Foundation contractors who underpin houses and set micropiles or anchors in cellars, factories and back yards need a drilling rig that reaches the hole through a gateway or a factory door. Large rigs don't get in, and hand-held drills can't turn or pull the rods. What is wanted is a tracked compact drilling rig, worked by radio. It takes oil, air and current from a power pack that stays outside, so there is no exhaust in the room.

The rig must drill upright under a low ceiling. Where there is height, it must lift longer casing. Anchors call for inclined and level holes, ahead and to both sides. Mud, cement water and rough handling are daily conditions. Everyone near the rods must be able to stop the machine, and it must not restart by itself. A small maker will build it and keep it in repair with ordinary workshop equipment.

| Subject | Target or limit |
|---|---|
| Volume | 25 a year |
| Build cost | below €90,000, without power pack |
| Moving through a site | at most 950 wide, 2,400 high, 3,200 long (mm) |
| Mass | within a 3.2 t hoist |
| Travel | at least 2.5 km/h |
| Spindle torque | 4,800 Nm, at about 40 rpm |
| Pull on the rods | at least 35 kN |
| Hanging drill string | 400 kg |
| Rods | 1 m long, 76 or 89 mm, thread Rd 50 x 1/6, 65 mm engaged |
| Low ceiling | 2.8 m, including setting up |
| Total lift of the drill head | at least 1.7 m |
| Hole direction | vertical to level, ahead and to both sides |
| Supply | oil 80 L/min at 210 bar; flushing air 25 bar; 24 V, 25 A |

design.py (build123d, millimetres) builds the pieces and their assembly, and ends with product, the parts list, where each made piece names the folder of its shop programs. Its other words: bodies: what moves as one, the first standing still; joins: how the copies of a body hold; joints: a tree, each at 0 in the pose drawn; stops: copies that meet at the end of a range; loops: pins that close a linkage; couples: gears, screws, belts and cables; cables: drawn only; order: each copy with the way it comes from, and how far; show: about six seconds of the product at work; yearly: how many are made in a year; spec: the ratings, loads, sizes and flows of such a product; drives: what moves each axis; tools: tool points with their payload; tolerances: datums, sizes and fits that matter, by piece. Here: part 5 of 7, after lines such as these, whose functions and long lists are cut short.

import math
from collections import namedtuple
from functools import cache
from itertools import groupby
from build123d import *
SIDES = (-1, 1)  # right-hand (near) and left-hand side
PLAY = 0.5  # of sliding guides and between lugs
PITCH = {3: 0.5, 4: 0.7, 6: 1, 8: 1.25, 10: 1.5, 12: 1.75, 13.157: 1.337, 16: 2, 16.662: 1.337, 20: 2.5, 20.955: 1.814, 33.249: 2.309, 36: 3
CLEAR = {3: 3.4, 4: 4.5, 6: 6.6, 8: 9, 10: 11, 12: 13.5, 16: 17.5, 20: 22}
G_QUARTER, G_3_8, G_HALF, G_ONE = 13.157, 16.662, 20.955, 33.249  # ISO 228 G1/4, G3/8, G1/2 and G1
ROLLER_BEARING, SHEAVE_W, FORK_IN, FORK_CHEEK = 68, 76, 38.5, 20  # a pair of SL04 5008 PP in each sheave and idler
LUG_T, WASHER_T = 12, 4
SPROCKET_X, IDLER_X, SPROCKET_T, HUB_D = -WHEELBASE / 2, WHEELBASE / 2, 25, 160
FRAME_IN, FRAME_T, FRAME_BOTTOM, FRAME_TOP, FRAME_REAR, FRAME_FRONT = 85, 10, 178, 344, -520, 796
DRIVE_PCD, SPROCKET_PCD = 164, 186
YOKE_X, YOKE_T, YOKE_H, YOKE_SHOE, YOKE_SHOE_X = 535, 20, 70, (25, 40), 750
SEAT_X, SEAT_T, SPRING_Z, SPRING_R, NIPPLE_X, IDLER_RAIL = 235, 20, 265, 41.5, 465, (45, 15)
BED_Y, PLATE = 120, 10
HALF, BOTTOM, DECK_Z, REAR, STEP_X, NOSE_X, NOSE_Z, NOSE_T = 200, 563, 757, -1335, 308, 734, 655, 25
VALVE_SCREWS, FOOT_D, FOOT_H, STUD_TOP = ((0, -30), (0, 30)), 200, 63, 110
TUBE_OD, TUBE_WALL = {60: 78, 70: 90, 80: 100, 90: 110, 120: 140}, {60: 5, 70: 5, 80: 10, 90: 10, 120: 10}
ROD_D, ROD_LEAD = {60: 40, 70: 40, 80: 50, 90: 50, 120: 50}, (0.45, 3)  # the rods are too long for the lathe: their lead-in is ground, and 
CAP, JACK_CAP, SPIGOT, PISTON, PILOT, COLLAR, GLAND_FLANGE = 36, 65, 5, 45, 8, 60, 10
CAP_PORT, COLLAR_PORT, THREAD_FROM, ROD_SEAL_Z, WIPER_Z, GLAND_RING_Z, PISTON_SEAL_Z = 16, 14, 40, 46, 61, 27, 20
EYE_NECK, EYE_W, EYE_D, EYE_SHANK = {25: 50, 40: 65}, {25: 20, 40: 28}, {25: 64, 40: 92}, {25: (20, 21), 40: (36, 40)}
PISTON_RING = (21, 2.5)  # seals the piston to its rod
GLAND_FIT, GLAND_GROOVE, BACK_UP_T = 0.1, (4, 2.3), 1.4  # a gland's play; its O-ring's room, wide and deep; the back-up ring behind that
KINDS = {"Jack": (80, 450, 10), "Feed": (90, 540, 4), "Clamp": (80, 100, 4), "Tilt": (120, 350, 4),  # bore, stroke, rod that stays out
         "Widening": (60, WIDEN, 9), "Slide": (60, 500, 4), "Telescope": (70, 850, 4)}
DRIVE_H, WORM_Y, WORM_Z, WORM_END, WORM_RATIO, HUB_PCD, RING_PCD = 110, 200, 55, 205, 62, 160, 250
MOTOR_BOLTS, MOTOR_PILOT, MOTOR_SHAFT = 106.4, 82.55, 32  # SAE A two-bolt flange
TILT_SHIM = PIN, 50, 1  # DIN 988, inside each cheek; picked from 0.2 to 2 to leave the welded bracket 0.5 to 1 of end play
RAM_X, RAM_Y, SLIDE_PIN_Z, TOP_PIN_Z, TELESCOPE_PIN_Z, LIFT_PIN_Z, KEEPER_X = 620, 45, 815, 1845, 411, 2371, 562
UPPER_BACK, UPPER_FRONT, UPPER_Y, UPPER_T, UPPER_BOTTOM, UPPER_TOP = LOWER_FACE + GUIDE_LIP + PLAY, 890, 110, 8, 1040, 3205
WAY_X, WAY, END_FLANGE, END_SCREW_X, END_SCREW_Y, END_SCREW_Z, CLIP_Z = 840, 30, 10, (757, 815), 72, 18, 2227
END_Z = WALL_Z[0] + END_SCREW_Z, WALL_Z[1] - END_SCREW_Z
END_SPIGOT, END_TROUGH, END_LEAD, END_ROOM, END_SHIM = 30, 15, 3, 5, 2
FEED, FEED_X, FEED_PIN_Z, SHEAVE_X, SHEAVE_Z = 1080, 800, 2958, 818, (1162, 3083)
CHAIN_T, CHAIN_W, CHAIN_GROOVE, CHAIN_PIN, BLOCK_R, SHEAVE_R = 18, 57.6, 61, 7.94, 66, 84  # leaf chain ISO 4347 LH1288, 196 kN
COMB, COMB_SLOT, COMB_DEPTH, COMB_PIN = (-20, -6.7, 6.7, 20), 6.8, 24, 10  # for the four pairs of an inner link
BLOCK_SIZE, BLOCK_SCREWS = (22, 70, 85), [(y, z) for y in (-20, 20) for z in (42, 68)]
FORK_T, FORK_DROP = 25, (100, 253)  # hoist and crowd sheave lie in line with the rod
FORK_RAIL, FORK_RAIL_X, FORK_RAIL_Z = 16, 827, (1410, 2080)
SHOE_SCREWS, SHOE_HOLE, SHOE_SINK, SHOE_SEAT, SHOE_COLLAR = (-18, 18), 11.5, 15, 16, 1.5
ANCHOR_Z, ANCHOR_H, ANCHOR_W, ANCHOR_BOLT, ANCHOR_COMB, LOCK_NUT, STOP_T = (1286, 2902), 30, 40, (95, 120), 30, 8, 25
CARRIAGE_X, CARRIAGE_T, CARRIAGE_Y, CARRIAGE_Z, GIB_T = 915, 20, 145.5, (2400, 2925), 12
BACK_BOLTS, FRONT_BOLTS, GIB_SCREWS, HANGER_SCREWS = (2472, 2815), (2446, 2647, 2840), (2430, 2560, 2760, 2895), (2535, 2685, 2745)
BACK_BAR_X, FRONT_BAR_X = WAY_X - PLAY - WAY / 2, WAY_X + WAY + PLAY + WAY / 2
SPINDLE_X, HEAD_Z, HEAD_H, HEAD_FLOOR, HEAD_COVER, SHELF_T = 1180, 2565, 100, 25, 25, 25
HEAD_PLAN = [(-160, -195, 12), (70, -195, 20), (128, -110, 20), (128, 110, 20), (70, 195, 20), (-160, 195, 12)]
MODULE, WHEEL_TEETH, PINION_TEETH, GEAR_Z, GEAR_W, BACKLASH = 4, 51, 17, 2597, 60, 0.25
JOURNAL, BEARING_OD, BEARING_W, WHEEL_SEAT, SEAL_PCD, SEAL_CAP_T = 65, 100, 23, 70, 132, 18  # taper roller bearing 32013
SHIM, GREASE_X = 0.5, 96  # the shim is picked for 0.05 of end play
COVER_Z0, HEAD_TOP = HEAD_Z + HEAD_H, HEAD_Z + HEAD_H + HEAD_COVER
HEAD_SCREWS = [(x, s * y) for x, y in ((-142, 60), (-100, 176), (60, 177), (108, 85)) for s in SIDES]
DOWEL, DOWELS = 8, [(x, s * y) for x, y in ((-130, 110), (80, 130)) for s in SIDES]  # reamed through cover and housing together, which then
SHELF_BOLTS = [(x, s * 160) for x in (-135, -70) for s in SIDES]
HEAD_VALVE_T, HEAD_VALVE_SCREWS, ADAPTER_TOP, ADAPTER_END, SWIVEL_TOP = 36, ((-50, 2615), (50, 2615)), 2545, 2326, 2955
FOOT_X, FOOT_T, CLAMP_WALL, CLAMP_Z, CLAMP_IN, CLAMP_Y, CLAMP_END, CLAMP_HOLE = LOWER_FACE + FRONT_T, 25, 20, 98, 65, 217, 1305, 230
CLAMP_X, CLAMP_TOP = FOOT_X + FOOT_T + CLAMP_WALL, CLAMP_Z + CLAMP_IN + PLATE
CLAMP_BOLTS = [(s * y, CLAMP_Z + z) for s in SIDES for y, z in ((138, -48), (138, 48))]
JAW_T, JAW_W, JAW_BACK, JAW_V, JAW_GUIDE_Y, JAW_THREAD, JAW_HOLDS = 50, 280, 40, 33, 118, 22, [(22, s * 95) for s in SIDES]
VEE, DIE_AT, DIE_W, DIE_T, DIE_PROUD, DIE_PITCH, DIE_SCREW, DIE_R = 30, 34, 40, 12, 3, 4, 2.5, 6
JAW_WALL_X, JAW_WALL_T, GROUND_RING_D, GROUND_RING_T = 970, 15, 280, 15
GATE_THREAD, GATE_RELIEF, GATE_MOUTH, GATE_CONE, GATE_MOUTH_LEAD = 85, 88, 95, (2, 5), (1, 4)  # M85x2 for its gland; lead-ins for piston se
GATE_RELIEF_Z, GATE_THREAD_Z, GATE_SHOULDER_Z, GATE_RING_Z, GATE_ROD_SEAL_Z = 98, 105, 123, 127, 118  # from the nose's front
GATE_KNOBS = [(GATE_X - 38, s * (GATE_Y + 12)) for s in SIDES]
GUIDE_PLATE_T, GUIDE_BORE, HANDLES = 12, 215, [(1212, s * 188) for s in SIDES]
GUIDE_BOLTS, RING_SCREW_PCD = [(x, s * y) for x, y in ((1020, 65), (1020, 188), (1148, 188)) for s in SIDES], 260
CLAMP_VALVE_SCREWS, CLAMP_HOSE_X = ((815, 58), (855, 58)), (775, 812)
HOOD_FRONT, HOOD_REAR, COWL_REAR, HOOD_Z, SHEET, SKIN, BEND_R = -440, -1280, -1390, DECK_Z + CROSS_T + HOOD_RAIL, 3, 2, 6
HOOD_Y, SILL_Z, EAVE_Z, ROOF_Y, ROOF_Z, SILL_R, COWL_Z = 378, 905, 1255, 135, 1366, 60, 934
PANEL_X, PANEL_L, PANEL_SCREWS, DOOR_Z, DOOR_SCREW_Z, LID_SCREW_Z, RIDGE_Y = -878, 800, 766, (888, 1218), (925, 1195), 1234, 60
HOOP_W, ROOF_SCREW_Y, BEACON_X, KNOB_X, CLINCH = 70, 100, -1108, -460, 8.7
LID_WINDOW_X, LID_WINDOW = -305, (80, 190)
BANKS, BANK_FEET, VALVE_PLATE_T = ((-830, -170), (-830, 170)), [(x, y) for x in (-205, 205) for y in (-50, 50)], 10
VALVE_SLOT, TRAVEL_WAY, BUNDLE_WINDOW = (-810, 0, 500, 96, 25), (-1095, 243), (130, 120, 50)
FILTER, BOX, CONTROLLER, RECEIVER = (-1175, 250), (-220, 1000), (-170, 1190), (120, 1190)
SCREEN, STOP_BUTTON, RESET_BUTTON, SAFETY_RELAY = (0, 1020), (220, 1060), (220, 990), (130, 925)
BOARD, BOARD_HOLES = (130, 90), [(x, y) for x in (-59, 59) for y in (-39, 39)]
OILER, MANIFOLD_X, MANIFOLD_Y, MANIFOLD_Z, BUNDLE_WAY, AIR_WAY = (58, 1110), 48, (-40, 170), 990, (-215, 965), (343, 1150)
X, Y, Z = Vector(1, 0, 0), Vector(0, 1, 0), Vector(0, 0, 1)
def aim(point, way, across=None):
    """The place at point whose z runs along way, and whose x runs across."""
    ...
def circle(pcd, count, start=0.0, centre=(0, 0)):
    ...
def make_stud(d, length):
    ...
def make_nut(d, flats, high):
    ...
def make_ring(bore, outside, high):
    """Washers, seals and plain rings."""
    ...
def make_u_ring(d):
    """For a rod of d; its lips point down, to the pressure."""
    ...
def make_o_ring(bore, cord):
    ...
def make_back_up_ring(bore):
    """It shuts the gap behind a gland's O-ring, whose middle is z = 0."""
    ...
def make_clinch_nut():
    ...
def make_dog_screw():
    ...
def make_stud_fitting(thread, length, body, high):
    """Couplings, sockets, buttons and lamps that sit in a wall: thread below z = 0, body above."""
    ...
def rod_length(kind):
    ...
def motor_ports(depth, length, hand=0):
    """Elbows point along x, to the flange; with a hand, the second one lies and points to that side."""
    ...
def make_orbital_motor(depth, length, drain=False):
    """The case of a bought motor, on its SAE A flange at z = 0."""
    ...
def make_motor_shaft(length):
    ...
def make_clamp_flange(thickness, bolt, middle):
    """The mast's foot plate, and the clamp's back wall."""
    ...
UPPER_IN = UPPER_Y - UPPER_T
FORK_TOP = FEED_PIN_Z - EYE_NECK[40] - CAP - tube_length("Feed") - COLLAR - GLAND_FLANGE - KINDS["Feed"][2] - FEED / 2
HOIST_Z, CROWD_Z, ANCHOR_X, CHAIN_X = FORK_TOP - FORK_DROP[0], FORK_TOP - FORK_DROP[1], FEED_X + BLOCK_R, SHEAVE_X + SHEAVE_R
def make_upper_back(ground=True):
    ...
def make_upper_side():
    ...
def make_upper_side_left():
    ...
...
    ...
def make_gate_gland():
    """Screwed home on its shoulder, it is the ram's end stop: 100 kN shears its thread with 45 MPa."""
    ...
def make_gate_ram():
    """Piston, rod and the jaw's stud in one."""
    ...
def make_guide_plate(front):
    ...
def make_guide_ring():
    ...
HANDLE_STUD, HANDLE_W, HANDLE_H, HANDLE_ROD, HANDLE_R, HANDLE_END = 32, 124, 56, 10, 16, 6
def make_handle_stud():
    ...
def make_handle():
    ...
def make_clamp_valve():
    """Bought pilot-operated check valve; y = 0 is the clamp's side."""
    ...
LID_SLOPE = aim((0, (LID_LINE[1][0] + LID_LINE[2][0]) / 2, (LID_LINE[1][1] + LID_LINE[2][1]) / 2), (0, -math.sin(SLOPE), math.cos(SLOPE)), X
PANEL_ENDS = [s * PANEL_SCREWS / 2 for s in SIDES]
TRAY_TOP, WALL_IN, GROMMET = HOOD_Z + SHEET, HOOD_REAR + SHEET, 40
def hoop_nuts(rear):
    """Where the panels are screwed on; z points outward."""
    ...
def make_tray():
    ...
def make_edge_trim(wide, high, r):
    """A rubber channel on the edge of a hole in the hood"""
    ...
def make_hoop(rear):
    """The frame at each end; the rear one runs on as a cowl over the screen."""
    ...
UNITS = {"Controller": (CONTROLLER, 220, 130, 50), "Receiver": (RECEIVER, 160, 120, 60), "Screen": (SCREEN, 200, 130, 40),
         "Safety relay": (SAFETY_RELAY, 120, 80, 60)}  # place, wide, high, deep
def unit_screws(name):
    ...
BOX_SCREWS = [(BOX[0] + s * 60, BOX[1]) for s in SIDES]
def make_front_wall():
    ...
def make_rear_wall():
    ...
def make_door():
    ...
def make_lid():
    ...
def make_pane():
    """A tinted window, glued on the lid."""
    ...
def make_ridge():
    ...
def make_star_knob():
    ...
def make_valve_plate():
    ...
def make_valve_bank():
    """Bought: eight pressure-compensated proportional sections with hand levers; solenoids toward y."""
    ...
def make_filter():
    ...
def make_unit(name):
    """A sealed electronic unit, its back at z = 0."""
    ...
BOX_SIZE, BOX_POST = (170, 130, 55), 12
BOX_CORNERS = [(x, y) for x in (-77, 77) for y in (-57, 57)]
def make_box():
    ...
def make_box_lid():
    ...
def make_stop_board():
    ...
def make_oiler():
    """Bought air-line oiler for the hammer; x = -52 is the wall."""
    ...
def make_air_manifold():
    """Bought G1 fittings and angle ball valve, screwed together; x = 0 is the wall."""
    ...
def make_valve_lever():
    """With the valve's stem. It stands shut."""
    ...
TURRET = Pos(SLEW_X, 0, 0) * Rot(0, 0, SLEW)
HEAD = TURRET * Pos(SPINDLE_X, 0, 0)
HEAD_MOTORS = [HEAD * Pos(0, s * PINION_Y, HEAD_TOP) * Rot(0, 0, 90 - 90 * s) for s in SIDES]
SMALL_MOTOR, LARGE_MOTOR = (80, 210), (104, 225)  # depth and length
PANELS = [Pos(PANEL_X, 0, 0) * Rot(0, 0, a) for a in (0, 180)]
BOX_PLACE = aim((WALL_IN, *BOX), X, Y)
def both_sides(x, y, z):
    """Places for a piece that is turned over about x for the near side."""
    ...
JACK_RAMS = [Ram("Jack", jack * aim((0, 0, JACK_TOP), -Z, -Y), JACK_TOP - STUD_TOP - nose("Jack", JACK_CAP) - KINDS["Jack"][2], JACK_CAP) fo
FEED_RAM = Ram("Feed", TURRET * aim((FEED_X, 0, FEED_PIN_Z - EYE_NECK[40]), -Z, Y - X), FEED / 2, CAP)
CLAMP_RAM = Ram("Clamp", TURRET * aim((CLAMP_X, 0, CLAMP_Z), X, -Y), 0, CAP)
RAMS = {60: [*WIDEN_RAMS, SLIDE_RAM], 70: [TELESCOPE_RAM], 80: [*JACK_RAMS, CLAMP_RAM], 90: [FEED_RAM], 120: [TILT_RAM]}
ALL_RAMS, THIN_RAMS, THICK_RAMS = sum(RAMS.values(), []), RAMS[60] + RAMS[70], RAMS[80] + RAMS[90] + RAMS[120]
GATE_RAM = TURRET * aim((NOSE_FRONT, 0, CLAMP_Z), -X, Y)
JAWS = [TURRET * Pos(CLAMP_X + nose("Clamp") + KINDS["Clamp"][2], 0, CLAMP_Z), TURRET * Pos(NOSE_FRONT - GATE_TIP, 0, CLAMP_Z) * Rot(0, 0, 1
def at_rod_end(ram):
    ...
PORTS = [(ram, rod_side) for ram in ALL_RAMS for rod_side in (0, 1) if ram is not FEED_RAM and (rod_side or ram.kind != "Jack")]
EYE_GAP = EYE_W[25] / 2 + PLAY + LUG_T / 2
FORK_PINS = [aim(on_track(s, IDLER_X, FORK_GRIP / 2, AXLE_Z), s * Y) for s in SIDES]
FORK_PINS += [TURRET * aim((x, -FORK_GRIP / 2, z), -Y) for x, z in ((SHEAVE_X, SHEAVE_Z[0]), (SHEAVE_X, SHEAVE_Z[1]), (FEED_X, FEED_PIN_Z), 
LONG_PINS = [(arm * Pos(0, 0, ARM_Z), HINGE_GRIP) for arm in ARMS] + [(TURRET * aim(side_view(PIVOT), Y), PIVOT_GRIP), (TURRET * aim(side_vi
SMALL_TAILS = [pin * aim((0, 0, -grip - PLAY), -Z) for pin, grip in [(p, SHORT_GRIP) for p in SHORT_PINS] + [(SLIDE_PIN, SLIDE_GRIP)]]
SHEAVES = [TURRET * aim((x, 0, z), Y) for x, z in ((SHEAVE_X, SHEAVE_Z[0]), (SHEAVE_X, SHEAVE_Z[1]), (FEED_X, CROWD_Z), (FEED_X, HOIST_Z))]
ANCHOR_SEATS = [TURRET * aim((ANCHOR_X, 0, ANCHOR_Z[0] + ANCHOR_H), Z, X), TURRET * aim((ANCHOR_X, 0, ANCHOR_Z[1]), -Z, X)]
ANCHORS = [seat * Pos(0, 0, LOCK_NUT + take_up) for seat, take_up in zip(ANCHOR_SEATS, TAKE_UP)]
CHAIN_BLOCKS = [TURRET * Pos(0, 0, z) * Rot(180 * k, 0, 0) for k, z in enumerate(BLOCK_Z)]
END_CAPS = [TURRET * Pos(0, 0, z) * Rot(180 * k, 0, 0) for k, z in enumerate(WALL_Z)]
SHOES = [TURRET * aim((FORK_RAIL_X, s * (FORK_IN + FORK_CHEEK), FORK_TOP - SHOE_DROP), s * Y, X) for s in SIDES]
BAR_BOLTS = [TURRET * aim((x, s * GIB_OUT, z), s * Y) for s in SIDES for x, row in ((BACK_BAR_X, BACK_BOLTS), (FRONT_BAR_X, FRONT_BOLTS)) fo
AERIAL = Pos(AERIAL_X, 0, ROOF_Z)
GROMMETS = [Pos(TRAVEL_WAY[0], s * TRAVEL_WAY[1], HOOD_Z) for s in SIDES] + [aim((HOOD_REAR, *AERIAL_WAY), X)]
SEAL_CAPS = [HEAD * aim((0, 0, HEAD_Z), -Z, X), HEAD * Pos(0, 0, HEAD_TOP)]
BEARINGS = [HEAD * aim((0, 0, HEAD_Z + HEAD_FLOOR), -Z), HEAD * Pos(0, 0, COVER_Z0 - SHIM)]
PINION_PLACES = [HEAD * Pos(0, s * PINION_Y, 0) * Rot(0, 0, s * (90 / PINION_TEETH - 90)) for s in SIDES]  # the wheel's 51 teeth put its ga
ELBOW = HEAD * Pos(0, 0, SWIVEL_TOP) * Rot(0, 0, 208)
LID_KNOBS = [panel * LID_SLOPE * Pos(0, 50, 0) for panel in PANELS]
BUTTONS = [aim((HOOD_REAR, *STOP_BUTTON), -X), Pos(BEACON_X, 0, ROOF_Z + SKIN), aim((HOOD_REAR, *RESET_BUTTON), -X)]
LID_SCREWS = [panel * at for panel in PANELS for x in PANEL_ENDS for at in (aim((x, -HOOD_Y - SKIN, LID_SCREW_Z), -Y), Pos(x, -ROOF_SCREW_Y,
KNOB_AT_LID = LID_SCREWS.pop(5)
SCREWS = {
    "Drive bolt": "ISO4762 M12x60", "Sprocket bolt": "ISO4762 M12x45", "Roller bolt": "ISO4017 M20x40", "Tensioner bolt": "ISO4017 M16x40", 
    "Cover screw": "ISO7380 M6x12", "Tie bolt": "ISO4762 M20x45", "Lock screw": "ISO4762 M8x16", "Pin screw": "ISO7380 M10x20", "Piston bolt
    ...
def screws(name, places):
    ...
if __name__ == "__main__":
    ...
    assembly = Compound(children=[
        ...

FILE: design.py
        TURRET * make_upper_back(),  # Upper back-1
        TURRET * Pos(0, UPPER_T / 2 - UPPER_Y, 0) * make_upper_side(),  # Right upper side-1
        TURRET * Pos(0, UPPER_Y - UPPER_T / 2, 0) * make_upper_side_left(),  # Left upper side-1
        TURRET * make_upper_front(),  # Upper front-1
        *[TURRET * Pos(0, s * (UPPER_Y + WAY / 2), 0) * make_way() for s in SIDES],  # Way
        *[TURRET * Pos(FORK_RAIL_X, s * (UPPER_IN - FORK_RAIL / 2), 0) * make_fork_rail() for s in SIDES],  # Fork rail
        *[TURRET * Pos(0, s * END_SCREW_Y, z) * make_feed_stop() for z in (CARRIAGE_Z[0] - FEED - STOP_T / 2, CARRIAGE_Z[1] + STOP_T / 2) for s in SIDES],  # Feed stop
        *[TURRET * Pos(0, RAM_Y + s * EYE_GAP, 0) * make_lift_lug() for s in SIDES],  # Lift lug
        *[place * make_hose_clip() for place in both_sides(0, UPPER_IN, CLIP_Z)],  # Hose clip
        *screws("Clip screw", [TURRET * aim((x, s * UPPER_Y, CLIP_Z), s * Y) for s in SIDES for x in END_SCREW_X]),  # Clip screw
        *[place * make_end_cap() for place in END_CAPS],  # End cap
        *[place * Pos(0, s * (UPPER_IN - END_SHIM / 2), 0) * make_end_shim() for place in END_CAPS for s in SIDES],  # End shim
        *screws("End screw", [TURRET * place for z in END_Z for place in
                              [aim((x, s * UPPER_Y, z), s * Y) for s in SIDES for x in END_SCREW_X] + [aim((UPPER_FRONT, s * END_SCREW_Y, z), X) for s in SIDES]]),  # End screw
        *[TURRET * Pos(0, s * (FORK_IN + FORK_CHEEK / 2), 0) * make_sheave_cheek(0) for s in SIDES],  # Bottom cheek
        *[TURRET * Pos(0, s * (FORK_IN + FORK_CHEEK / 2), 0) * make_sheave_cheek(1) for s in SIDES],  # Top cheek
        *[TURRET * Pos(0, 0, z + ANCHOR_H / 2) * Rot(180 * k, 0, 0) * make_anchor_bar() for k, z in enumerate(ANCHOR_Z)],  # Anchor bar
        ANCHORS[0] * make_chain_anchor(ANCHOR_BOLT[0]),  # Crowd anchor-1
        ANCHORS[1] * make_chain_anchor(ANCHOR_BOLT[1]),  # Hoist anchor-1
        *[seat * aim((0, 0, -ANCHOR_H), -Z, Y) * make_nut(16, 24, 14.8) for seat in ANCHOR_SEATS],  # Anchor nut
        *[seat * aim((0, 0, 0), Z, Y) * make_nut(16, 24, LOCK_NUT) for seat in ANCHOR_SEATS],  # Anchor lock nut
        *[place * make_sheave(SHEAVE_R) for place in SHEAVES[:2]],  # End sheave
        *[place * make_sheave(BLOCK_R) for place in SHEAVES[2:]],  # Block sheave
        *[TURRET * aim((FEED_X, s * (EYE_W[40] / 2 + PLAY), FEED_PIN_Z), s * Y) * make_ring(41, 50, FORK_IN - EYE_W[40] / 2 - 2 * PLAY) for s in SIDES],  # Eye spacer
        TURRET * Pos(FEED_X, 0, FORK_TOP) * make_fork_base(),  # Fork base-1
        *[TURRET * Pos(FEED_X, s * (FORK_IN + FORK_CHEEK / 2), FORK_TOP) * make_fork_cheek() for s in SIDES],  # Fork cheek
        *[place * make_fork_shoe() for place in SHOES],  # Fork shoe
        *[place * Pos(0, y, 0) * make_shoe_sleeve() for place in SHOES for y in SHOE_SCREWS],  # Shoe sleeve
        *screws("Shoe screw", [place * Pos(0, y, SHOE_SEAT) for place in SHOES for y in SHOE_SCREWS]),  # Shoe screw
        TURRET * Pos(FEED_X, 0, FORK_TOP + 55 - FORK_T) * make_stud(20, 55),  # Fork stud-1

        TURRET * make_carriage_plate(),  # Carriage plate-1
        TURRET * make_shelf(),  # Shelf-1
        *[TURRET * Pos(0, s * UPPER_Y, 0) * make_shelf_gusset(False) for s in SIDES],  # Lower gusset
        *[TURRET * Pos(0, s * UPPER_Y, 0) * make_shelf_gusset(True) for s in SIDES],  # Upper gusset
        *[place * make_chain_block() for place in CHAIN_BLOCKS],  # Chain block
        *[place * aim((CHAIN_X, BLOCK_SIZE[1] / 2, COMB_PIN), Y) * make_chain_pin() for place in CHAIN_BLOCKS],  # Chain pin
        *[place * aim((CHAIN_X, -BLOCK_SIZE[1] / 2 - PLAY - 0.05, COMB_PIN), -Y, X) * make_clip() for place in CHAIN_BLOCKS],  # Chain clip
        *screws("Block screw", [place * aim((CARRIAGE_FRONT, y, z), X) for place in CHAIN_BLOCKS for y, z in BLOCK_SCREWS]),  # Block screw
        *[TURRET * Pos(0, s * (CARRIAGE_Y + GIB_T / 2), 0) * make_gib_plate() for s in SIDES],  # Gib plate
        *[TURRET * Pos(BACK_BAR_X, s * (CARRIAGE_Y + UPPER_Y + PLAY) / 2, 0) * make_slide_bar(BACK_BOLTS) for s in SIDES],  # Back slide bar
        *[TURRET * Pos(FRONT_BAR_X, s * (CARRIAGE_Y + UPPER_Y + PLAY) / 2, 0) * make_slide_bar(FRONT_BOLTS) for s in SIDES],  # Front slide bar
        *[place * make_ring(17, 30, 3) for place in BAR_BOLTS],  # Bar washer
        *screws("Bar bolt", [place * Pos(0, 0, 3) for place in BAR_BOLTS]),  # Bar bolt
        *screws("Gib screw", [TURRET * aim((CARRIAGE_X + CARRIAGE_T / 2, s * GIB_OUT, z), s * Y) for s in SIDES for z in GIB_SCREWS]),  # Gib screw
        TURRET * make_hanger(),  # Hanger-1
        TURRET * make_top_bulkhead(),  # Top bulkhead-1
        *screws("Hanger screw", [TURRET * aim((HANGER_X, -GIB_OUT - PLATE, z), -Y) for z in HANGER_SCREWS]),  # Hanger screw

        HEAD * make_head_housing(),  # Head housing-1
        HEAD * make_head_cover(),  # Head cover-1
        *[HEAD * Pos(x, y, COVER_Z0 + 16) * make_stud(DOWEL + 0.015, 40) for x, y in DOWELS],  # Dowel
        *screws("Shelf bolt", [HEAD * aim((x, y, HEAD_Z - SHELF_T), -Z) for x, y in SHELF_BOLTS]),  # Shelf bolt
        *screws("Head screw", [HEAD * Pos(x, y, HEAD_TOP) for x, y in HEAD_SCREWS]),  # Head screw
        *[place * make_seal_cap() for place in SEAL_CAPS],  # Seal cap
        *[place * Pos(0, 0, 3) * make_ring(JOURNAL - 0.6, 85.3, 10) for place in SEAL_CAPS],  # Shaft seal
        *screws("Seal cap screw", [SEAL_CAPS[0] * Pos(x, y, SEAL_CAP_T) for x, y in circle(SEAL_PCD, 6)]),  # Seal cap screw
        *[place * make_bearing_cup() for place in BEARINGS],  # Bearing cup
        *[place * make_bearing_cone() for place in BEARINGS],  # Bearing cone
        HEAD * make_spindle(),  # Spindle-1
        HEAD * Pos(0, 0, SPINDLE_TOP) * make_wash_pipe(),  # Wash pipe-1
        HEAD * Pos(0, 0, NOSE_RING_Z) * make_o_ring(45, 3),  # Nose ring-1
        HEAD * make_key(),  # Key-1
        HEAD * Pos(0, 0, GEAR_Z) * make_gear_wheel(),  # Gear wheel-1
        HEAD * Pos(0, 0, GEAR_Z + GEAR_W) * make_ring(JOURNAL + 0.5, 80, COVER_Z0 - SHIM - GEAR_Z - GEAR_W),  # Wheel spacer-1
        BEARINGS[1] * Pos(0, 0, BEARING_W) * make_ring(80, BEARING_OD - 0.2, SHIM),  # Bearing shim-1
        HEAD * Pos(GREASE_X, 0, HEAD_TOP) * make_stud_fitting(10, 10, 17, 12),  # Head nipple-1
        HEAD * Pos(-GREASE_X, 0, HEAD_TOP) * make_stud_fitting(10, 10, 14, 14),  # Relief plug-1
        *[place * Pos(0, 0, GEAR_Z) * make_pinion() for place in PINION_PLACES],  # Pinion
        *[place * Pos(0, 0, z - NEEDLE_W) * make_ring(PINION_HUB + 0.03, PINION_SEAT + 0.08, NEEDLE_W) for z in (HEAD_Z + HEAD_FLOOR, HEAD_TOP - PILOT_DEPTH - PLAY) for place in PINION_PLACES],  # Needle bearing
        *[place * Pos(0, 0, HEAD_Z + HEAD_FLOOR) * make_ring(PINION_HUB + PLAY, 68, GEAR_Z - PLAY - HEAD_Z - HEAD_FLOOR) for place in PINION_PLACES],  # Thrust ring
        *[place * make_orbital_motor(*LARGE_MOTOR, True) for place in HEAD_MOTORS],  # Head motor
        *[place * Pos(0, 0, HEAD_TOP) * make_motor_shaft(66) for place in PINION_PLACES],  # Head motor shaft
        HEAD * make_adapter(),  # Rod adapter-1
        *[HEAD * place * make_dog_screw() for place in DOGS],  # Dog screw
        HEAD * Pos(0, 0, SWIVEL_Z) * make_swivel(),  # Swivel-1
        *[HEAD * aim((0, 0, SWIVEL_Z + z + 5.7), -Z) * make_u_ring(WASH_PIPE) for z in SWIVEL_SEALS],  # Swivel seal
        *screws("Swivel screw", [HEAD * Pos(x, y, SWIVEL_Z + 14) for x, y in circle(SEAL_PCD, 6)]),  # Swivel screw
        ELBOW * make_hose_elbow(),  # Hose elbow-1
        HEAD * Pos(HEAD_PLAN[2][0], 0, 0) * make_head_valve(),  # Head valve-1
        *screws("Head valve screw", [HEAD * aim((HEAD_PLAN[2][0] + HEAD_VALVE_T, y, z), X) for y, z in HEAD_VALVE_SCREWS]),  # Head valve screw

        TURRET * Pos(FOOT_X + FOOT_T, 0, 0) * make_clamp_flange(CLAMP_WALL, 20, CLEAR[20]),  # Clamp back-1
        TURRET * Pos(0, 0, CLAMP_Z - CLAMP_IN - PLATE) * make_clamp_deck(False),  # Clamp bottom-1
        TURRET * Pos(0, 0, CLAMP_Z + CLAMP_IN) * make_clamp_deck(True),  # Clamp top-1
        *[TURRET * Pos(0, s * (CLAMP_Y - PLATE / 2), 0) * make_clamp_side() for s in SIDES],  # Clamp side
        *[TURRET * Pos(SPINDLE_X + 16, s * (CLAMP_Y + 4), CLAMP_Z) * make_clamp_rib() for s in SIDES],  # Clamp rib
        *[TURRET * Pos(0, s * (JAW_GUIDE_Y + LUG_T / 2), 0) * make_jaw_guide() for s in SIDES],  # Jaw guide
        *[TURRET * Pos(0, s * (JAW_W / 2 + PLAY + JAW_WALL_T / 2), 0) * make_jaw_wall() for s in SIDES],  # Jaw wall
        HEAD * make_ground_ring(),  # Ground ring-1
        *[TURRET * aim((x, y, CLAMP_Z + t * CLAMP_IN), -t * Z) * make_ring(42, 70, CLAMP_IN - JAW_T / 2 - PLAY) for t in SIDES for x, y in GATE_PINS],  # Knuckle
        *screws("Clamp bolt", [TURRET * aim((FOOT_X, y, z), -X) for y, z in CLAMP_BOLTS]),  # Clamp bolt
        *screws("Clamp ram bolt", [TURRET * aim((FOOT_X + FOOT_T, 0, CLAMP_Z), -X)]),  # Clamp ram bolt
        at_rod_end(CLAMP_RAM) * Pos(0, 0, JAW_THREAD - 2) * make_stud(20, 50),  # Jaw stud-1
        *[jaw * make_jaw() for jaw in JAWS],  # Jaw
        *[jaw * die * make_jaw_die() for jaw in JAWS for die in DIES],  # Jaw die
        *screws("Die screw", [jaw * die * Pos(0, 0, -DIE_SCREW) for jaw in JAWS for die in DIES]),  # Die screw
        *[place * make_gate() for place in both_sides(0, 0, CLAMP_Z)],  # Gate
        GATE_RAM * make_gate_nose(),  # Gate nose-1
        GATE_RAM * make_gate_ram(),  # Gate ram-1
        GATE_RAM * make_gate_gland(),  # Gate gland-1
        GATE_RAM * Pos(0, 0, GATE_RING_Z) * make_o_ring(GATE_MOUTH - 5, 3),  # Gate ring-1
        GATE_RAM * Pos(0, 0, GATE_RING_Z) * make_back_up_ring(GATE_MOUTH),  # Back-up ring 95-1
        *[TURRET * Pos(x, y, CLAMP_TOP) * make_star_knob() for x, y in GATE_KNOBS],  # Gate knob
        TURRET * make_guide_plate(False),  # Rear guide plate-1
        TURRET * make_guide_plate(True),  # Front guide plate-1
        *[HEAD * Rot(0, 0, a) * make_guide_ring() for a in (180, 0)],  # Guide ring
        *screws("Ring screw", [TURRET * Pos(x, y, CLAMP_TOP + 2 * GUIDE_PLATE_T) for x, y in sorted(RING_SCREWS)]),  # Ring screw
        *screws("Guide plate bolt", [TURRET * Pos(x, y, CLAMP_TOP + GUIDE_PLATE_T) for x, y in GUIDE_BOLTS]),  # Guide plate bolt
        *[TURRET * Pos(x, y, CLAMP_TOP + GUIDE_PLATE_T) * make_handle_stud() for x, y in HANDLES],  # Handle stud
        *[TURRET * Pos(x, y, CLAMP_TOP + GUIDE_PLATE_T + HANDLE_STUD + HANDLE_ROD / 2) * make_handle() for x, y in HANDLES],  # Handle
        TURRET * Pos(0, -CLAMP_Y, 0) * make_clamp_valve(),  # Clamp valve-1
        *screws("Clamp valve screw", [TURRET * aim((x, -CLAMP_Y - 30, z), -Y) for x, z in CLAMP_VALVE_SCREWS]),  # Clamp valve screw

        make_tray(),  # Tray-1
        Pos(*VALVE_SLOT[:2], HOOD_Z) * make_edge_trim(*VALVE_SLOT[2:]),  # Edge trim-1
        aim((HOOD_FRONT - SHEET, *BUNDLE_WAY), X, Y) * make_edge_trim(*BUNDLE_WINDOW),  # Front trim-1
        *[place * make_edge_trim(GROMMET, GROMMET, GROMMET / 2) for place in GROMMETS],  # Grommet
        make_hoop(False),  # Front hoop-1
        make_hoop(True),  # Cowl-1
        *[place * aim((0, 0, -SHEET), -Z) * make_clinch_nut() for rear in (True, False) for place in hoop_nuts(rear)],  # Clinch nut
        make_front_wall(),  # Hood front-1
        make_rear_wall(),  # Hood back-1
        *screws("Hood screw", [Pos(PANEL_X + a * 300, b * (HALF - PLATE / 2), TRAY_TOP) for a in SIDES for b in SIDES]),  # Hood screw
        *[panel * make_door() for panel in PANELS],  # Door
        *[panel * make_lid() for panel in PANELS],  # Lid

        *[panel * LID_SLOPE * Pos(LID_WINDOW_X, 0, 0) * make_pane() for panel in PANELS],  # Pane
        PANELS[0] * make_ridge(),  # Ridge-1
        *screws("Panel screw", [panel * aim((x, -HOOD_Y - SKIN, z), -Y) for panel in PANELS for x in PANEL_ENDS for z in DOOR_SCREW_Z]
                + LID_SCREWS + [Pos(PANEL_X + x, 0, ROOF_Z + SKIN) for x in PANEL_ENDS]),  # Panel screw
        *[place * make_star_knob() for place in (KNOB_AT_LID, Pos(KNOB_X, ROOF_SCREW_Y + 10, ROOF_Z))],  # Star knob
        *[place * make_stud_fitting(20, 18, 44, 12) for place in LID_KNOBS],  # Lid knob
        *[place * aim((0, 0, -SKIN), -Z) * make_nut(20, 30, 10) for place in LID_KNOBS],  # Lid knob nut
        BUTTONS[0] * make_stud_fitting(22, 40, 44, 36),  # Stop button-1
        BUTTONS[1] * make_stud_fitting(22, 20, 80, 44),  # Beacon-1
        BUTTONS[2] * make_stud_fitting(22, 40, 32, 14),  # Reset button-1
        AERIAL * make_stud_fitting(12, 14, 18, 36),  # Aerial-1
        AERIAL * aim((0, 0, -SHEET), -Z) * make_nut(12, 18, 6),  # Aerial nut-1
        *[place * aim((0, 0, -t), -Z) * make_nut(22, 34, 11) for place, t in zip(BUTTONS, (SHEET, SKIN, SHEET))],  # Panel nut
        *[Pos(x, y, TRAY_TOP) * make_valve_plate() for x, y in BANKS],  # Valve plate
        *[Pos(x, y, TRAY_TOP + VALVE_PLATE_T) * Rot(0, 0, 90 - 90 * s) * make_valve_bank() for s, (x, y) in zip(SIDES, BANKS)],  # Valve bank
        *screws("Bank screw", [Pos(x + dx, y + dy, TRAY_TOP + VALVE_PLATE_T + 12) for x, y in BANKS for dx, dy in BANK_FEET]),  # Bank screw
        Pos(*FILTER, TRAY_TOP) * make_filter(),  # Pressure filter-1
        Pos(HOOD_FRONT + 52, *OILER) * make_oiler(),  # Oiler-1
        Pos(HOOD_FRONT, 0, 0) * make_air_manifold(),  # Air manifold-1
        Pos(HOOD_FRONT, 0, 0) * make_valve_lever(),  # Valve lever-1
        *screws("Wall screw", [aim((FILTER[0] + s * 30, FILTER[1], HOOD_Z), -Z) for s in SIDES]
                + [aim((HOOD_FRONT - SHEET, y, z), -X) for y, z in (OILER, *[(y, MANIFOLD_Z) for y in MANIFOLD_Y])]),  # Wall screw
        aim((WALL_IN, *CONTROLLER), X, Y) * make_unit("Controller"),  # Controller-1
        aim((WALL_IN, *RECEIVER), X, Y) * make_unit("Receiver"),  # Receiver-1
        aim((WALL_IN, *SAFETY_RELAY), X, Y) * make_unit("Safety relay"),  # Safety relay-1
        aim((HOOD_REAR, *SCREEN), -X, -Y) * make_unit("Screen"),  # Screen-1
        *screws("Unit screw", [aim((HOOD_REAR, y, z), -X) for y, z in unit_screws("Controller") + unit_screws("Receiver") + unit_screws("Safety relay") + BOX_SCREWS]
                + [aim((WALL_IN, y, z), X) for y, z in unit_screws("Screen")]),  # Unit screw
        BOX_PLACE * make_box(),  # Board box-1
        BOX_PLACE * Pos(0, 0, BOX_SIZE[2]) * make_box_lid(),  # Box lid-1
        BOX_PLACE * Pos(0, 0, BOX_POST) * make_stop_board(),  # Stop board-1
        *screws("Board screw", [BOX_PLACE * Pos(x, y, BOX_POST + 1.6) for x, y in BOARD_HOLES]),  # Board screw
        *screws("Box screw", [BOX_PLACE * Pos(x, y, BOX_SIZE[2] + 4) for x, y in BOX_CORNERS]),  # Box screw
    ])


# ---------------------------------------------------------------- the pieces
S355, SHAFT, CHROMOLY, IRON, BRONZE = "structural steel S355", "hardened shaft steel", "alloy steel 42CrMo4", "cast iron", "phosphor bronze"
WHITE, RED, BLACK, ZINC = "#f2f2ee paint", "#e8200c paint", "#141414 paint", "zinc steel"
MADE = [
    (S355, WHITE, "Floor, Chassis side, Rear wall, Step wall, Nose wall, Deck, Nose plate, Lower cross plate, Upper cross plate, Chassis rib, Hood rail, Right bed side, Left bed side, "
                  "Sleeve, Bed rail, Rail cap, Widening lug, Tie washer, Small end washer, Large end washer, Cap 60, Cap 70, Cap 80, Cap 90, Cap 120, Widening barrel, Slide barrel, Telescope barrel, "
                  "Feed barrel, Clamp barrel, Tilt barrel, Collar 60, Collar 70, Collar 90, Collar 120, Arm hub, Hub plate, Arm collar, Lifting lug, Turret base, Turret cheek, Pivot boss, Trunnion cap, "
                  "Trunnion ring, Valve pad, Hose eye, Steady, Bulkhead rib, Bracket face, Bracket side, Bracket lug, Cradle plate, Cradle bar, Cradle lug, Low bulkhead, Keeper, Lower back, Lower side, Lower front, "
                  "Front rib, Foot boss, Mast lug, Guide pad, Guide rib, Foot plate, Upper back, Right upper side, Left upper side, Upper front, Feed stop, Lift lug, Hose clip, End cap, Bottom cheek, Top cheek, "
                  "Anchor bar, Fork base, Fork cheek, Carriage plate, Shelf, Lower gusset, Upper gusset, Hanger, Top bulkhead, Clamp back, Clamp bottom, Clamp top, "
                  "Clamp side, Clamp rib, Jaw guide, Jaw wall, Ground ring, Knuckle, Gate, Gate nose, Rear guide plate, Front guide plate, Guide ring, Handle stud, Handle, Valve plate"),
    (S355, RED, "Jack cap, Jack barrel, Collar 80, Jack plate, Jack gusset, Foot"),
    (S355, BLACK, "Outer plate, Right inner plate, Left inner plate, Frame top, Frame end, Drive plate, Drive rib, Spring seat, Cross beam, Idler rail, Bolt guard, Yoke back, Yoke arm, Yoke shoe, Gib plate, Head housing, Head cover, Seal cap, Swivel"),
    (S355, ZINC, "Inner tube, Arm flange, Access cover, Eye spacer"),
    (S355, "blackened steel", "Wheel spacer, Jaw"),
    (S355, "steel", "Way, Fork rail"),
    ("steel C45", BLACK, "Sprocket, Idler"),
    ("steel C45", "blackened steel", "End sheave, Block sheave"),
    (CHROMOLY, ZINC, "Short pin, Fork pin, Gate pin"),
    (CHROMOLY, RED, "Foot stud"),
    (CHROMOLY, "blackened steel", "Spindle, Rod adapter, Chain block"),
    ("case-hardening steel 16MnCr5", "steel", "Gear wheel, Pinion"),
    (CHROMOLY, "chrome", "Hinge pin, Tilt pin, Rod pin, Top pin, Slide pin, Gate ram"),
    ("stainless steel 420", "stainless steel", "Wash pipe"),
    ("stainless steel 304", "stainless steel", "Guide shim, End shim"),
    (SHAFT, "chrome", "Widening rod, Slide rod, Telescope rod, Jack rod, Feed rod, Clamp rod, Tilt rod"),
    (IRON, WHITE, "Gland 60, Gland 70, Gland 90, Gland 120, Gate gland"),
    (IRON, RED, "Gland 80"),
    ("steel C45", "steel", "Piston 60, Piston 70, Piston 80, Piston 90, Piston 120"),
    (BRONZE, "bronze", "Thrust ring, Back slide bar, Front slide bar"),
    (IRON, "cast iron", "Guide bar"),
    ("steel DC01", WHITE, "Tray, Front hoop, Cowl, Hood front, Hood back"),
    ("steel DC01", RED, "Door, Lid, Ridge"),
    ("acetal (POM)", "black plastic", "Fork shoe"),
    ("acrylic", "#2c3234 plastic", "Pane"),
    ("FR4", "green plastic", "Stop board"),
    (S355, WHITE, "Foot doubler"),
    ("structural steel S460", WHITE, "Arm tube")]
pieces = {name: {"folder": name.lower().replace(" ", "_"), "material": material, "finish": finish} for material, finish, names in MADE for name in names.split(", ")}
SCREW_FINISH = dict.fromkeys(("Pin screw", "Keeper screw", "Tie bolt", "Lock screw"), WHITE) | dict.fromkeys(
    ("Drive bolt", "Sprocket bolt", "Piston bolt", "Bar bolt", "Gib screw", "Head screw", "Seal cap screw", "Swivel screw", "Motor bolt"), "blackened steel")
pieces |= {name: {"bought": size, "finish": SCREW_FINISH.get(name, ZINC)} for name, size in SCREWS.items()}
pieces |= {name: {"bought": size} for name, size in {
    "Roller washer": "ISO7089 M20", "Hub washer": "ISO7089 M16", "Jack washer": "ISO7089 M16", "Bar washer": "ISO7089 M16", "Tie nut": "ISO4032 M20", "Jack nut": "ISO4032 M16", "Anchor nut": "ISO4032 M16",
    "Anchor lock nut": "ISO4035 M16", "Clinch nut": "CLINCH M6", "Piston ring": "ORING {}x{}".format(*PISTON_RING), "Small union nut": "ISO4035 M20x1.5", "Lid knob nut": "ISO4035 M20x1.5",
    "Jaw stud": "ROD M20x50", "Fork stud": "ROD M20x55", "Chain clip": "DIN6799 6", "Nose ring": "ORING 45x3",
    "Aerial nut": "ISO4035 M12", "Gate ring": f"ORING {GATE_MOUTH - 5}x3", **{f"Gland ring {bore}": f"ORING {bore - 5}x3" for bore in TUBE_OD}}.items()}


def thread(d, depth, *places, male=False, pitch=None):
    """Threads that run from each place down its z."""
    return [{"male": male, "d": d, "pitch": pitch or PITCH[d], "from": tuple(p.position), "to": tuple((p * Pos(0, 0, -depth)).position)} for p in places]


def buy(name, what, finish, grams, threads=(), material="steel"):
    pieces[name] = {"bought": what, "finish": finish, "material": material, "grams": grams, **({"threads": list(threads)} if threads else {})}


TOP = Pos()
TRAVEL = "travel drive: axial piston motor, 30:1 planetary gearbox, spring-applied brake, 1800 Nm"
SLEW_UNIT = "heavy slew drive with four-point ball race: hourglass worm reducer 62:1, 15000 Nm, with an absolute encoder in its end cap"
buy("Track", "rubber track 250 x 72 x 51, steel cord and forged cores", "black rubber", 62000, material="rubber NR")
buy("Travel motor", TRAVEL, BLACK, 13000, thread(12, 23, *[aim((x, y, -FRAME_IN), -Z) for x, y in circle(DRIVE_PCD, 6)]))
buy("Travel hub", TRAVEL, BLACK, 14000, thread(12, 22, *[Pos(x, y, -SPROCKET_T / 2) for x, y in circle(SPROCKET_PCD, 6)]))
buy("Roller shaft", "track roller 125, sealed for life", "steel", 1200, thread(20, 30, *[aim((0, 0, s * FRAME_IN), s * Z) for s in SIDES]))
buy("Roller", "track roller 125, sealed for life", BLACK, 5500)
buy("Tensioner", "track tensioner with grease cylinder and recoil spring, preloaded to 30 kN", BLACK, 7500, thread(16, 24, aim((0, 0, 0), -Z), Pos(0, 0, YOKE_X - SEAT_X)))
buy("Transport lock", "heavy shoot bolt 22 x 185", WHITE, 1100)
# No hose of the power pack fits another's coupling
buy("Quick coupling", "flat-face quick coupling ISO 16028 size 19, plug on the rig, 250 bar", ZINC, 900, thread(G_ONE, 40, TOP, male=True))
buy("Return coupling", "flat-face quick coupling ISO 16028 size 25, socket on the rig, 250 bar", ZINC, 1300, thread(G_ONE, 40, TOP, male=True))
buy("Air coupling", "claw coupling DIN 3238 with locking nut, G1, 25 bar", ZINC, 900, thread(G_ONE, 40, TOP, male=True))
buy("Drain coupling", "quick coupling ISO 7241-A size 12.5, 250 bar", ZINC, 450, thread(G_HALF, 30, TOP, male=True))
buy("Sensing coupling", "flat-face quick coupling ISO 16028 size 6.3, 250 bar", ZINC, 280, thread(G_HALF, 30, TOP, male=True))
buy("Small coupling nut", "lock nut G1/2", ZINC, 28, thread(G_HALF, 8, Pos(0, 0, 8)))
buy("Supply socket", "keyed 7-pole socket and plug, 24 V 25 A", "black plastic", 150, thread(G_ONE, 30, TOP, male=True), "PA6-GF30")
buy("Coupling nut", "lock nut G1", ZINC, 75, thread(G_ONE, 10, Pos(0, 0, 10)))
for bore in TUBE_OD:
    buy(f"Piston seal {bore}", f"compact piston seal with guide rings, {bore} x {bore - 10} x 10", "black rubber", bore // 4, material="rubber NBR")
    pieces[f"Collar {bore}"]["threads"] = thread(bore + 5, COLLAR - THREAD_FROM, Pos(0, 0, COLLAR), pitch=2)
    pieces[f"Gland {bore}"]["threads"] = thread(bore + 5, COLLAR - THREAD_FROM - 6, Pos(0, 0, COLLAR - 4), male=True, pitch=2)
for bore in (*TUBE_OD, GATE_MOUTH):
    buy(f"Back-up ring {bore}", f"scarf-cut PTFE back-up ring for the O-ring {bore - 5} x 3, {BACK_UP_T} thick", "white plastic", round(bore / 45, 1), material="PTFE")
    pieces[f"Back-up ring {bore}"]["flexible"] = True
for d in (ROD_D[60], ROD_D[80]):
    buy(f"Rod seal {d}", f"rod seal, U-ring {d} x {d + 8} x 5.4", "black rubber", 5, material="rubber NBR")
    buy(f"Wiper {d}", f"rod wiper ISO 6195 A, {d} x {d + 8} x 5", "black rubber", 4, material="rubber NBR")
buy("Swivel seal", "rotary pressure seal with a PTFE-faced lip, 40 x 48 x 5.4, 40 bar at 0.5 m/s", "black rubber", 5, material="rubber FKM")
for bore, grams in ((25, 500), (40, 1500)):
    buy(f"Rod end {bore}", f"hydraulic rod end {bore} with maintenance-free spherical plain bearing, M{EYE_SHANK[bore][0]}", WHITE, grams, thread(*EYE_SHANK[bore], TOP, male=True))
buy("Cap eye", "weld-on rod end 40 with spherical plain bearing", WHITE, 1300)
buy("Bush", "flanged bush ISO 4379 40 x 48 x 30, graphite-plugged bronze", "bronze", 175, material="phosphor bronze")
buy("Hinge bush", "flanged bush ISO 4379 50 x 58 x 50, graphite-plugged bronze, 150 MPa static", "bronze", 330, material="phosphor bronze")
SHEAVE_BEARING, FOOT_BEARING = "pair of sealed full-complement roller bearings SL04 5008 PP, 40 x 68 x 76, 220 kN static", "sealed spherical plain bearing GE 35 FO, 35 x 62 x 35"
buy("Roller bearing", SHEAVE_BEARING, "steel", 720)
buy("Bearing race", SHEAVE_BEARING, "steel", 400)
buy("Foot socket", FOOT_BEARING, "steel", 170)
buy("Foot ball", FOOT_BEARING, "steel", 240)
buy("Wheel circlip", "circlip DIN 471 68 x 2.5, for the grooves of SL04 5008 PP", "blackened steel", 20, material="spring steel")
buy("Foot circlip", "circlip DIN 472 62 x 2", "blackened steel", 12, material="spring steel")
for name in ("Wheel circlip", "Foot circlip"):
    pieces[name]["flexible"] = True
buy("Needle bearing", "drawn cup needle roller bearing HK 5020, 50 x 58 x 20", "steel", 72)
buy("Wear button", "wear button 30 x 1.8, push fit", "white plastic", 3, material="acetal (POM)")
buy("Jaw die", "serrated gripper insert 40 x 50 x 12, hardened to 60 HRC", "blackened steel", 150)
buy("Chain pin", "grooved anchor pin 7.94 x 75, for leaf chain LH1288", "steel", 33)
buy("Dowel", "dowel pin ISO 8734 8 x 40, hardened", "steel", 16)
buy("Gate knob", "star knob 32, M6x12, steel", WHITE, 60, thread(6, 12, TOP, male=True))
buy("Small nipple", "grease nipple DIN 71412 M6", ZINC, 4, thread(6, 6, TOP, male=True))
buy("Tilt shim", "shim ring DIN 988 {} x {} x {}".format(*TILT_SHIM), "steel", 6)
buy("Bearing shim", "shim ring DIN 988 80 x 100 x 0.5", "steel", 11)
buy("Dog screw", "dog point set screw ISO 4028 M16x35, self-locking with a nylon patch DIN 267-28", "blackened steel", 42, thread(16, 27, TOP, male=True))
buy("Head nipple", "button head grease nipple M10, long thread", ZINC, 20, thread(10, 10, TOP, male=True))
buy("Relief plug", "grease relief plug M10, 0.5 bar", ZINC, 15, thread(10, 10, TOP, male=True))
buy("Banjo", "banjo fitting G1/4 with bonded seals and hose-burst valve, 250 bar", ZINC, 65, thread(G_QUARTER, 7, TOP, male=True))
buy("Feed banjo", "banjo fitting G3/8 with bonded seals and hose-burst valve for 70 L/min, 250 bar", ZINC, 110, thread(G_3_8, 7, TOP, male=True))
buy("Wall union", "bulkhead union G1/4, 250 bar", ZINC, 60, thread(G_QUARTER, PLATE + 16, TOP, male=True))
buy("Motor elbow", "banjo elbow G1/2 with hollow bolt, bonded seals and hose ferrule", ZINC, 280, thread(G_HALF, 12, TOP, male=True))
buy("Swing pin", "ball-lock pin 30 x 234 with handle, hardened", BLACK, 1850)
buy("Reach pin", "ball-lock pin 25 x 80 with loop handle", ZINC, 520)
buy("Check valve", "double pilot-operated check valve, flange mounted, 250 bar", ZINC, 1100)
buy("Holding valve", "double counterbalance valve G1/4, 250 bar", ZINC, 2100)
buy("Clamp valve", "pilot-operated check valve G1/4, 250 bar", ZINC, 1000)
buy("Head valve", "series and parallel valve, 80 L/min, solenoid 24 V 1.2 A", BLACK, 4800)
buy("Slew housing", SLEW_UNIT, WHITE, 27000, thread(12, 18, *[aim((WORM_END, WORM_Y + s * MOTOR_BOLTS / 2, WORM_Z), X) for s in SIDES]), "ductile iron")
buy("Slew ring", SLEW_UNIT, WHITE, 24000, thread(16, 32, *[Pos(x, y, DRIVE_H) for x, y in circle(RING_PCD, 8, 22.5)]))
buy("Worm", SLEW_UNIT, "steel", 5000)
for name, what, size, grams, shaft in (("Worm motor", "orbital hydraulic motor 315 cm3, 700 Nm at 175 bar", SMALL_MOTOR, 7600, 800),
                                       ("Head motor", "orbital hydraulic motor 315 cm3, 880 Nm at 200 bar, with case drain", LARGE_MOTOR, 11500, 900)):
    buy(name, what, BLACK, grams, thread(G_HALF, 14, *motor_ports(*size)))
    buy(name + " shaft", what, "steel", shaft)
buy("Large union", "bulkhead union 28L, M42x2, with hose ends", ZINC, 1400, thread(42, 60, TOP, male=True, pitch=2))
buy("Small union", "bulkhead union 12S, M20x1.5, with hose ends", ZINC, 300, thread(20, 40, TOP, male=True, pitch=1.5))
buy("Oil union", "bulkhead union 20S, M30x2, with hose ends", ZINC, 700, thread(30, 45, TOP, male=True, pitch=2))
buy("Large union nut", "lock nut M42x2", ZINC, 150, thread(42, 16, Pos(0, 0, 16), pitch=2))
buy("Oil union nut", "lock nut M30x2", ZINC, 70, thread(30, 12, Pos(0, 0, 12), pitch=2))
buy("Trip switch", "rope-pull safety switch, 2 NC, 24 V 3 A", "#8a8f92 paint", 300, material="zinc")
buy("Trip head", "rope-pull safety switch, 2 NC, 24 V 3 A", "#d0281a plastic", 80, material="PA6-GF30")
buy("Grease nipple", "button head grease nipple M10", ZINC, 20, thread(10, 8, TOP, male=True))
buy("Eye bolt", "eye bolt M10", ZINC, 70, thread(10, PLATE, TOP, male=True))
for name, length, grams in zip(("Crowd anchor", "Hoist anchor"), ANCHOR_BOLT, (400, 435)):
    buy(name, f"anchor bolt M16x{length} 12.9 with comb and pin, for leaf chain LH1288", "blackened steel", grams, thread(16, length, TOP, male=True))
buy("Shaft seal", "radial shaft seal 65 x 85 x 10", "black rubber", 40, material="rubber NBR")
buy("Bearing cup", "taper roller bearing 32013 X, 65 x 100 x 23", "steel", 220)
buy("Bearing cone", "taper roller bearing 32013 X, 65 x 100 x 23", "steel", 410)
buy("Key", "parallel key DIN 6885 A 20 x 12 x 50", "steel", 85)
buy("Hose elbow", "swept elbow G1 with hose ferrule", ZINC, 900, thread(G_ONE, 18, TOP, male=True))
buy("Edge trim", "rubber edge trim for 3 mm sheet, 1.15 m", "black rubber", 70, material="rubber EPDM")
buy("Front trim", "rubber edge trim for 3 mm sheet, 0.42 m", "black rubber", 25, material="rubber EPDM")
buy("Grommet", "grommet 40 for 3 mm sheet", "black rubber", 5, material="rubber EPDM")
buy("Shoe sleeve", "headed compression limiter for M8, 11.4 x 16, head 14.6 x 1.5", ZINC, 6)
buy("Star knob", "star knob 32, M6x12", "black plastic", 15, thread(6, 12, TOP, male=True), "PA6-GF30")
buy("Lid knob", "lifting knob 44, M20x1.5", "brass", 110, thread(20, 18, TOP, male=True, pitch=1.5), "brass")
buy("Stop button", "emergency stop button 22 mm, 2 NC, 24 V 3 A", "#d0281a plastic", 70, thread(22, 40, TOP, male=True, pitch=1.5), "PA6-GF30")
buy("Reset button", "push button 22 mm, 1 NO, 24 V 3 A", "#1f4fb0 plastic", 45, thread(22, 40, TOP, male=True, pitch=1.5), "PA6-GF30")
buy("Beacon", "LED beacon 24 V 3 W on a die-cast base", "#1d3a2a plastic", 180, thread(22, 20, TOP, male=True, pitch=1.5), "aluminium")
buy("Aerial", "stub aerial 2.4 GHz for the radio receiver, M12, with its coaxial lead", "black plastic", 30, thread(12, 14, TOP, male=True), "PA6-GF30")
buy("Panel nut", "lock nut M22x1.5", ZINC, 50, thread(22, 11, Pos(0, 0, 11), pitch=1.5))
buy("Valve bank", "proportional valve bank, 8 sections with hand levers, port reliefs and load-holding valves, relief and dump valve, 80 L/min, 24 V 0.8 A a coil", "#2a2d30 paint", 36000, material="cast iron")
buy("Pressure filter", "pressure filter 10 micron, 100 L/min, with pressure sensor 0-250 bar", "#2a4d8a paint", 7500, thread(10, 16, *[aim((s * 30, 0, 0), -Z) for s in SIDES]))
buy("Oiler", "air-line oiler 0.4 L", "#b81c14 paint", 1800, thread(10, 16, aim((-52, 0, 0), -X)))
buy("Air manifold", "G1 manifold with angle ball valve, 25 bar", ZINC, 4500, thread(10, 16, *[aim((0, y, MANIFOLD_Z), -X) for y in MANIFOLD_Y]))
buy("Valve lever", "G1 manifold with angle ball valve, 25 bar", "#b81c14 paint", 100)
for name, what, grams in (("Controller", "mobile controller, 32 PWM outputs, 24 V 15 A, IP67", 1300), ("Receiver", "radio remote receiver with CAN and two-channel stop relay, 24 V 0.3 A, IP67", 800),
                          ("Screen", "touch screen 7 inch, CAN, 24 V 0.5 A, IP67", 800),
                          ("Safety relay", "safety relay PL d, two channels, cross-fault check, monitored reset, force-guided contacts 24 V 16 A, IP67", 550)):
    buy(name, what, "black plastic", grams, thread(6, 12, *[aim((s * (UNITS[name][1] / 2 - 25), 0, 0), -Z) for s in SIDES]), "aluminium")
buy("Board box", "die-cast enclosure 170 x 130 x 59, IP65", "#8a8f92 paint", 650, thread(3, 9, *[Pos(x, y, BOX_POST) for x, y in BOARD_HOLES])
    + thread(4, 14, *[Pos(x, y, BOX_SIZE[2]) for x, y in BOX_CORNERS]) + thread(6, 8, *[aim((s * 60, 0, 0), -Z) for s in SIDES]), "aluminium")
buy("Box lid", "clear lid for the enclosure 170 x 130", "clear", 105, material="PC")
for name, threads in {
        "Jack rod": thread(20, 35, Pos(0, 0, rod_length("Jack"))), "Foot stud": thread(20, 22, Pos(0, 0, STUD_TOP + 27), male=True),
        "Jaw": thread(20, JAW_THREAD, aim((0, 0, 0), -X)), "Gate ram": thread(20, JAW_THREAD - 8, Pos(0, 0, GATE_TIP + JAW_THREAD - 3), male=True),
        "Gate nose": thread(GATE_THREAD, GATE_SHOULDER_Z - GATE_THREAD_Z, Pos(0, 0, GATE_SHOULDER_Z), pitch=2),
        "Gate gland": thread(GATE_THREAD, GATE_SHOULDER_Z - GATE_THREAD_Z - 3, Pos(0, 0, GATE_SHOULDER_Z - 3), male=True, pitch=2),
        "Handle stud": thread(10, 20, Pos(0, 0, -4), male=True), "Clamp top": thread(10, PLATE, *[Pos(x, y, PLATE) for x, y in HANDLES])}.items():
    pieces[name]["threads"] = threads

# ---------------------------------------------------------------- bodies, joins and the order of assembly
bodies, joins, joints, stops, drives, couples = {"chassis": []}, [], [], [], [], []


def point(frame, x=0.0, y=0.0, z=0.0):
    return tuple((frame * Pos(x, y, z)).position)


def heading(frame, way):
    return tuple((frame * Pos(way)).position - frame.position)


def batch(name, count, k=0, skip=0):
    """The k-th lot of count copies."""
    return [f"{name}-{skip + k * count + i + 1}" for i in range(count)]


def listed(copies):
    return copies.split(", ") if isinstance(copies, str) else list(copies)


class Bench:
    """The steps of one sub-assembly. Ways are given in its frame; its copies belong to its body unless a step names another."""

    def __init__(self, name, body, first=None, frame=Pos()):
        self.name, self.body, self.frame, self.steps = name, body, frame, []
        if isinstance(first, Bench):
            self.steps = first.steps
        elif first:
            self.put(first)

    def put(self, copies, way=None, travel=60, body=None, path=None, in_place=None, **joined):
        copies = listed(copies)
        step = {"put": copies}
        if path:
            step["path"] = [heading(self.frame, move) for move in path]
        elif in_place:
            step["in_place"] = in_place
        elif way:
            step |= {"from": heading(self.frame, way), "travel": travel}
        self.steps.append(step)
        for copy, owner in zip(copies, body if isinstance(body, list) else [body or self.body] * len(copies)):
            if not copy.startswith("@"):
                bodies.setdefault(owner, []).append(copy)
        joins.extend([copy, other, kind] for kind, others in joined.items() for copy in copies for other in listed(others))
        return self

    def weld(self, copies, way, to, travel=60):
        """MAG: butt welds right through where the piece is bevelled, else fillet welds."""
        return self.put(copies, way, travel, weld=to)

    def add(self, other, way=None, travel=200, path=None):
        self.steps.append({"group": other.name, "steps": other.steps})
        return self.put(["@" + other.name], way, travel, path=path)

    def short_pin(self, k, way, pin=None, body=None):
        self.put(pin or f"Short pin-{k + 1}", way, 55 if pin is None else 100, body)
        return self.put(f"Small end washer-{k + 1}", -way, 8, body).put(f"Pin screw-{k + 1}", -way, 25, body)

    def large_end(self, k, way, body=None):
        return self.put(f"Large end washer-{k + 1}", way, 10, body).put(f"Pin screw-{len(SMALL_TAILS) + k + 1}", way, 25, body)

    def bearing(self, k, wheel, pin_body):
        joins.append([f"Roller bearing-{k + 1}", wheel, "press"])
        self.put(f"Roller bearing-{k + 1}, Bearing race-{k + 1}", Y, 90, [self.body, pin_body])
        for s, clip in zip(SIDES, batch("Wheel circlip", 2, k)):
            self.put(clip, s * Y, 15, snap=f"Roller bearing-{k + 1}")
        return self

    def fork_pin(self, k, way, body=None):
        return self.put(f"Fork pin-{k + 1}", way, 120, body).large_end(k, -way, body)

    def long_pin(self, k, pin, axis, way=1, body=None):
        self.put(pin, way * axis, LONG_PINS[k][1] + 20, body)
        return self.large_end(len(FORK_PINS) + 2 * k, -axis, body).large_end(len(FORK_PINS) + 2 * k + 1, axis, body)


def joint(name, kind, on, moves, frame, at, axis, span=None, **more):
    joints.append({"name": name, "type": kind, "on": on, "moves": moves, "at": point(frame, *at), "axis": heading(frame, axis), **({"range": span} if span else {}), **more})


def ram_copies(ram):
    bore = KINDS[ram.kind][0]
    same = lambda rams: [r is ram for r in rams].index(True) + 1
    n, own, by_rod = same(RAMS[bore]), same([r for r in ALL_RAMS if r.kind == ram.kind]), same(THIN_RAMS if bore < 80 else THICK_RAMS)
    names = {part: f"{part} {bore}-{n}" for part in ("Collar", "Gland", "Piston", "Piston seal", "Gland ring", "Back-up ring")}
    return names | {"Cap": f"Jack cap-{n}" if ram.kind == "Jack" else f"Cap {bore}-{n - len(JACK_RAMS) * (bore == 80)}", "Barrel": f"{ram.kind} barrel-{own}", "Rod": f"{ram.kind} rod-{own}",
                    "Rod seal": f"Rod seal {ROD_D[bore]}-{by_rod}", "Wiper": f"Wiper {ROD_D[bore]}-{by_rod}", "Bolt": f"Piston bolt-{same(ALL_RAMS)}", "Ring": f"Piston ring-{same(ALL_RAMS)}", "n": by_rod,
                    "Banjos": batch("Feed banjo", 2) if ram is FEED_RAM else [f"Banjo-{k + 1}" for k, port in enumerate(PORTS) if port[0] is ram]}


def barrel_of(ram, body):
    c = ram_copies(ram)
    return Bench(c["Barrel"].lower().replace("barrel-", "cylinder "), body, c["Barrel"], ram.place).weld(c["Cap"], -Z, c["Barrel"]).weld(c["Collar"], Z, c["Barrel"])
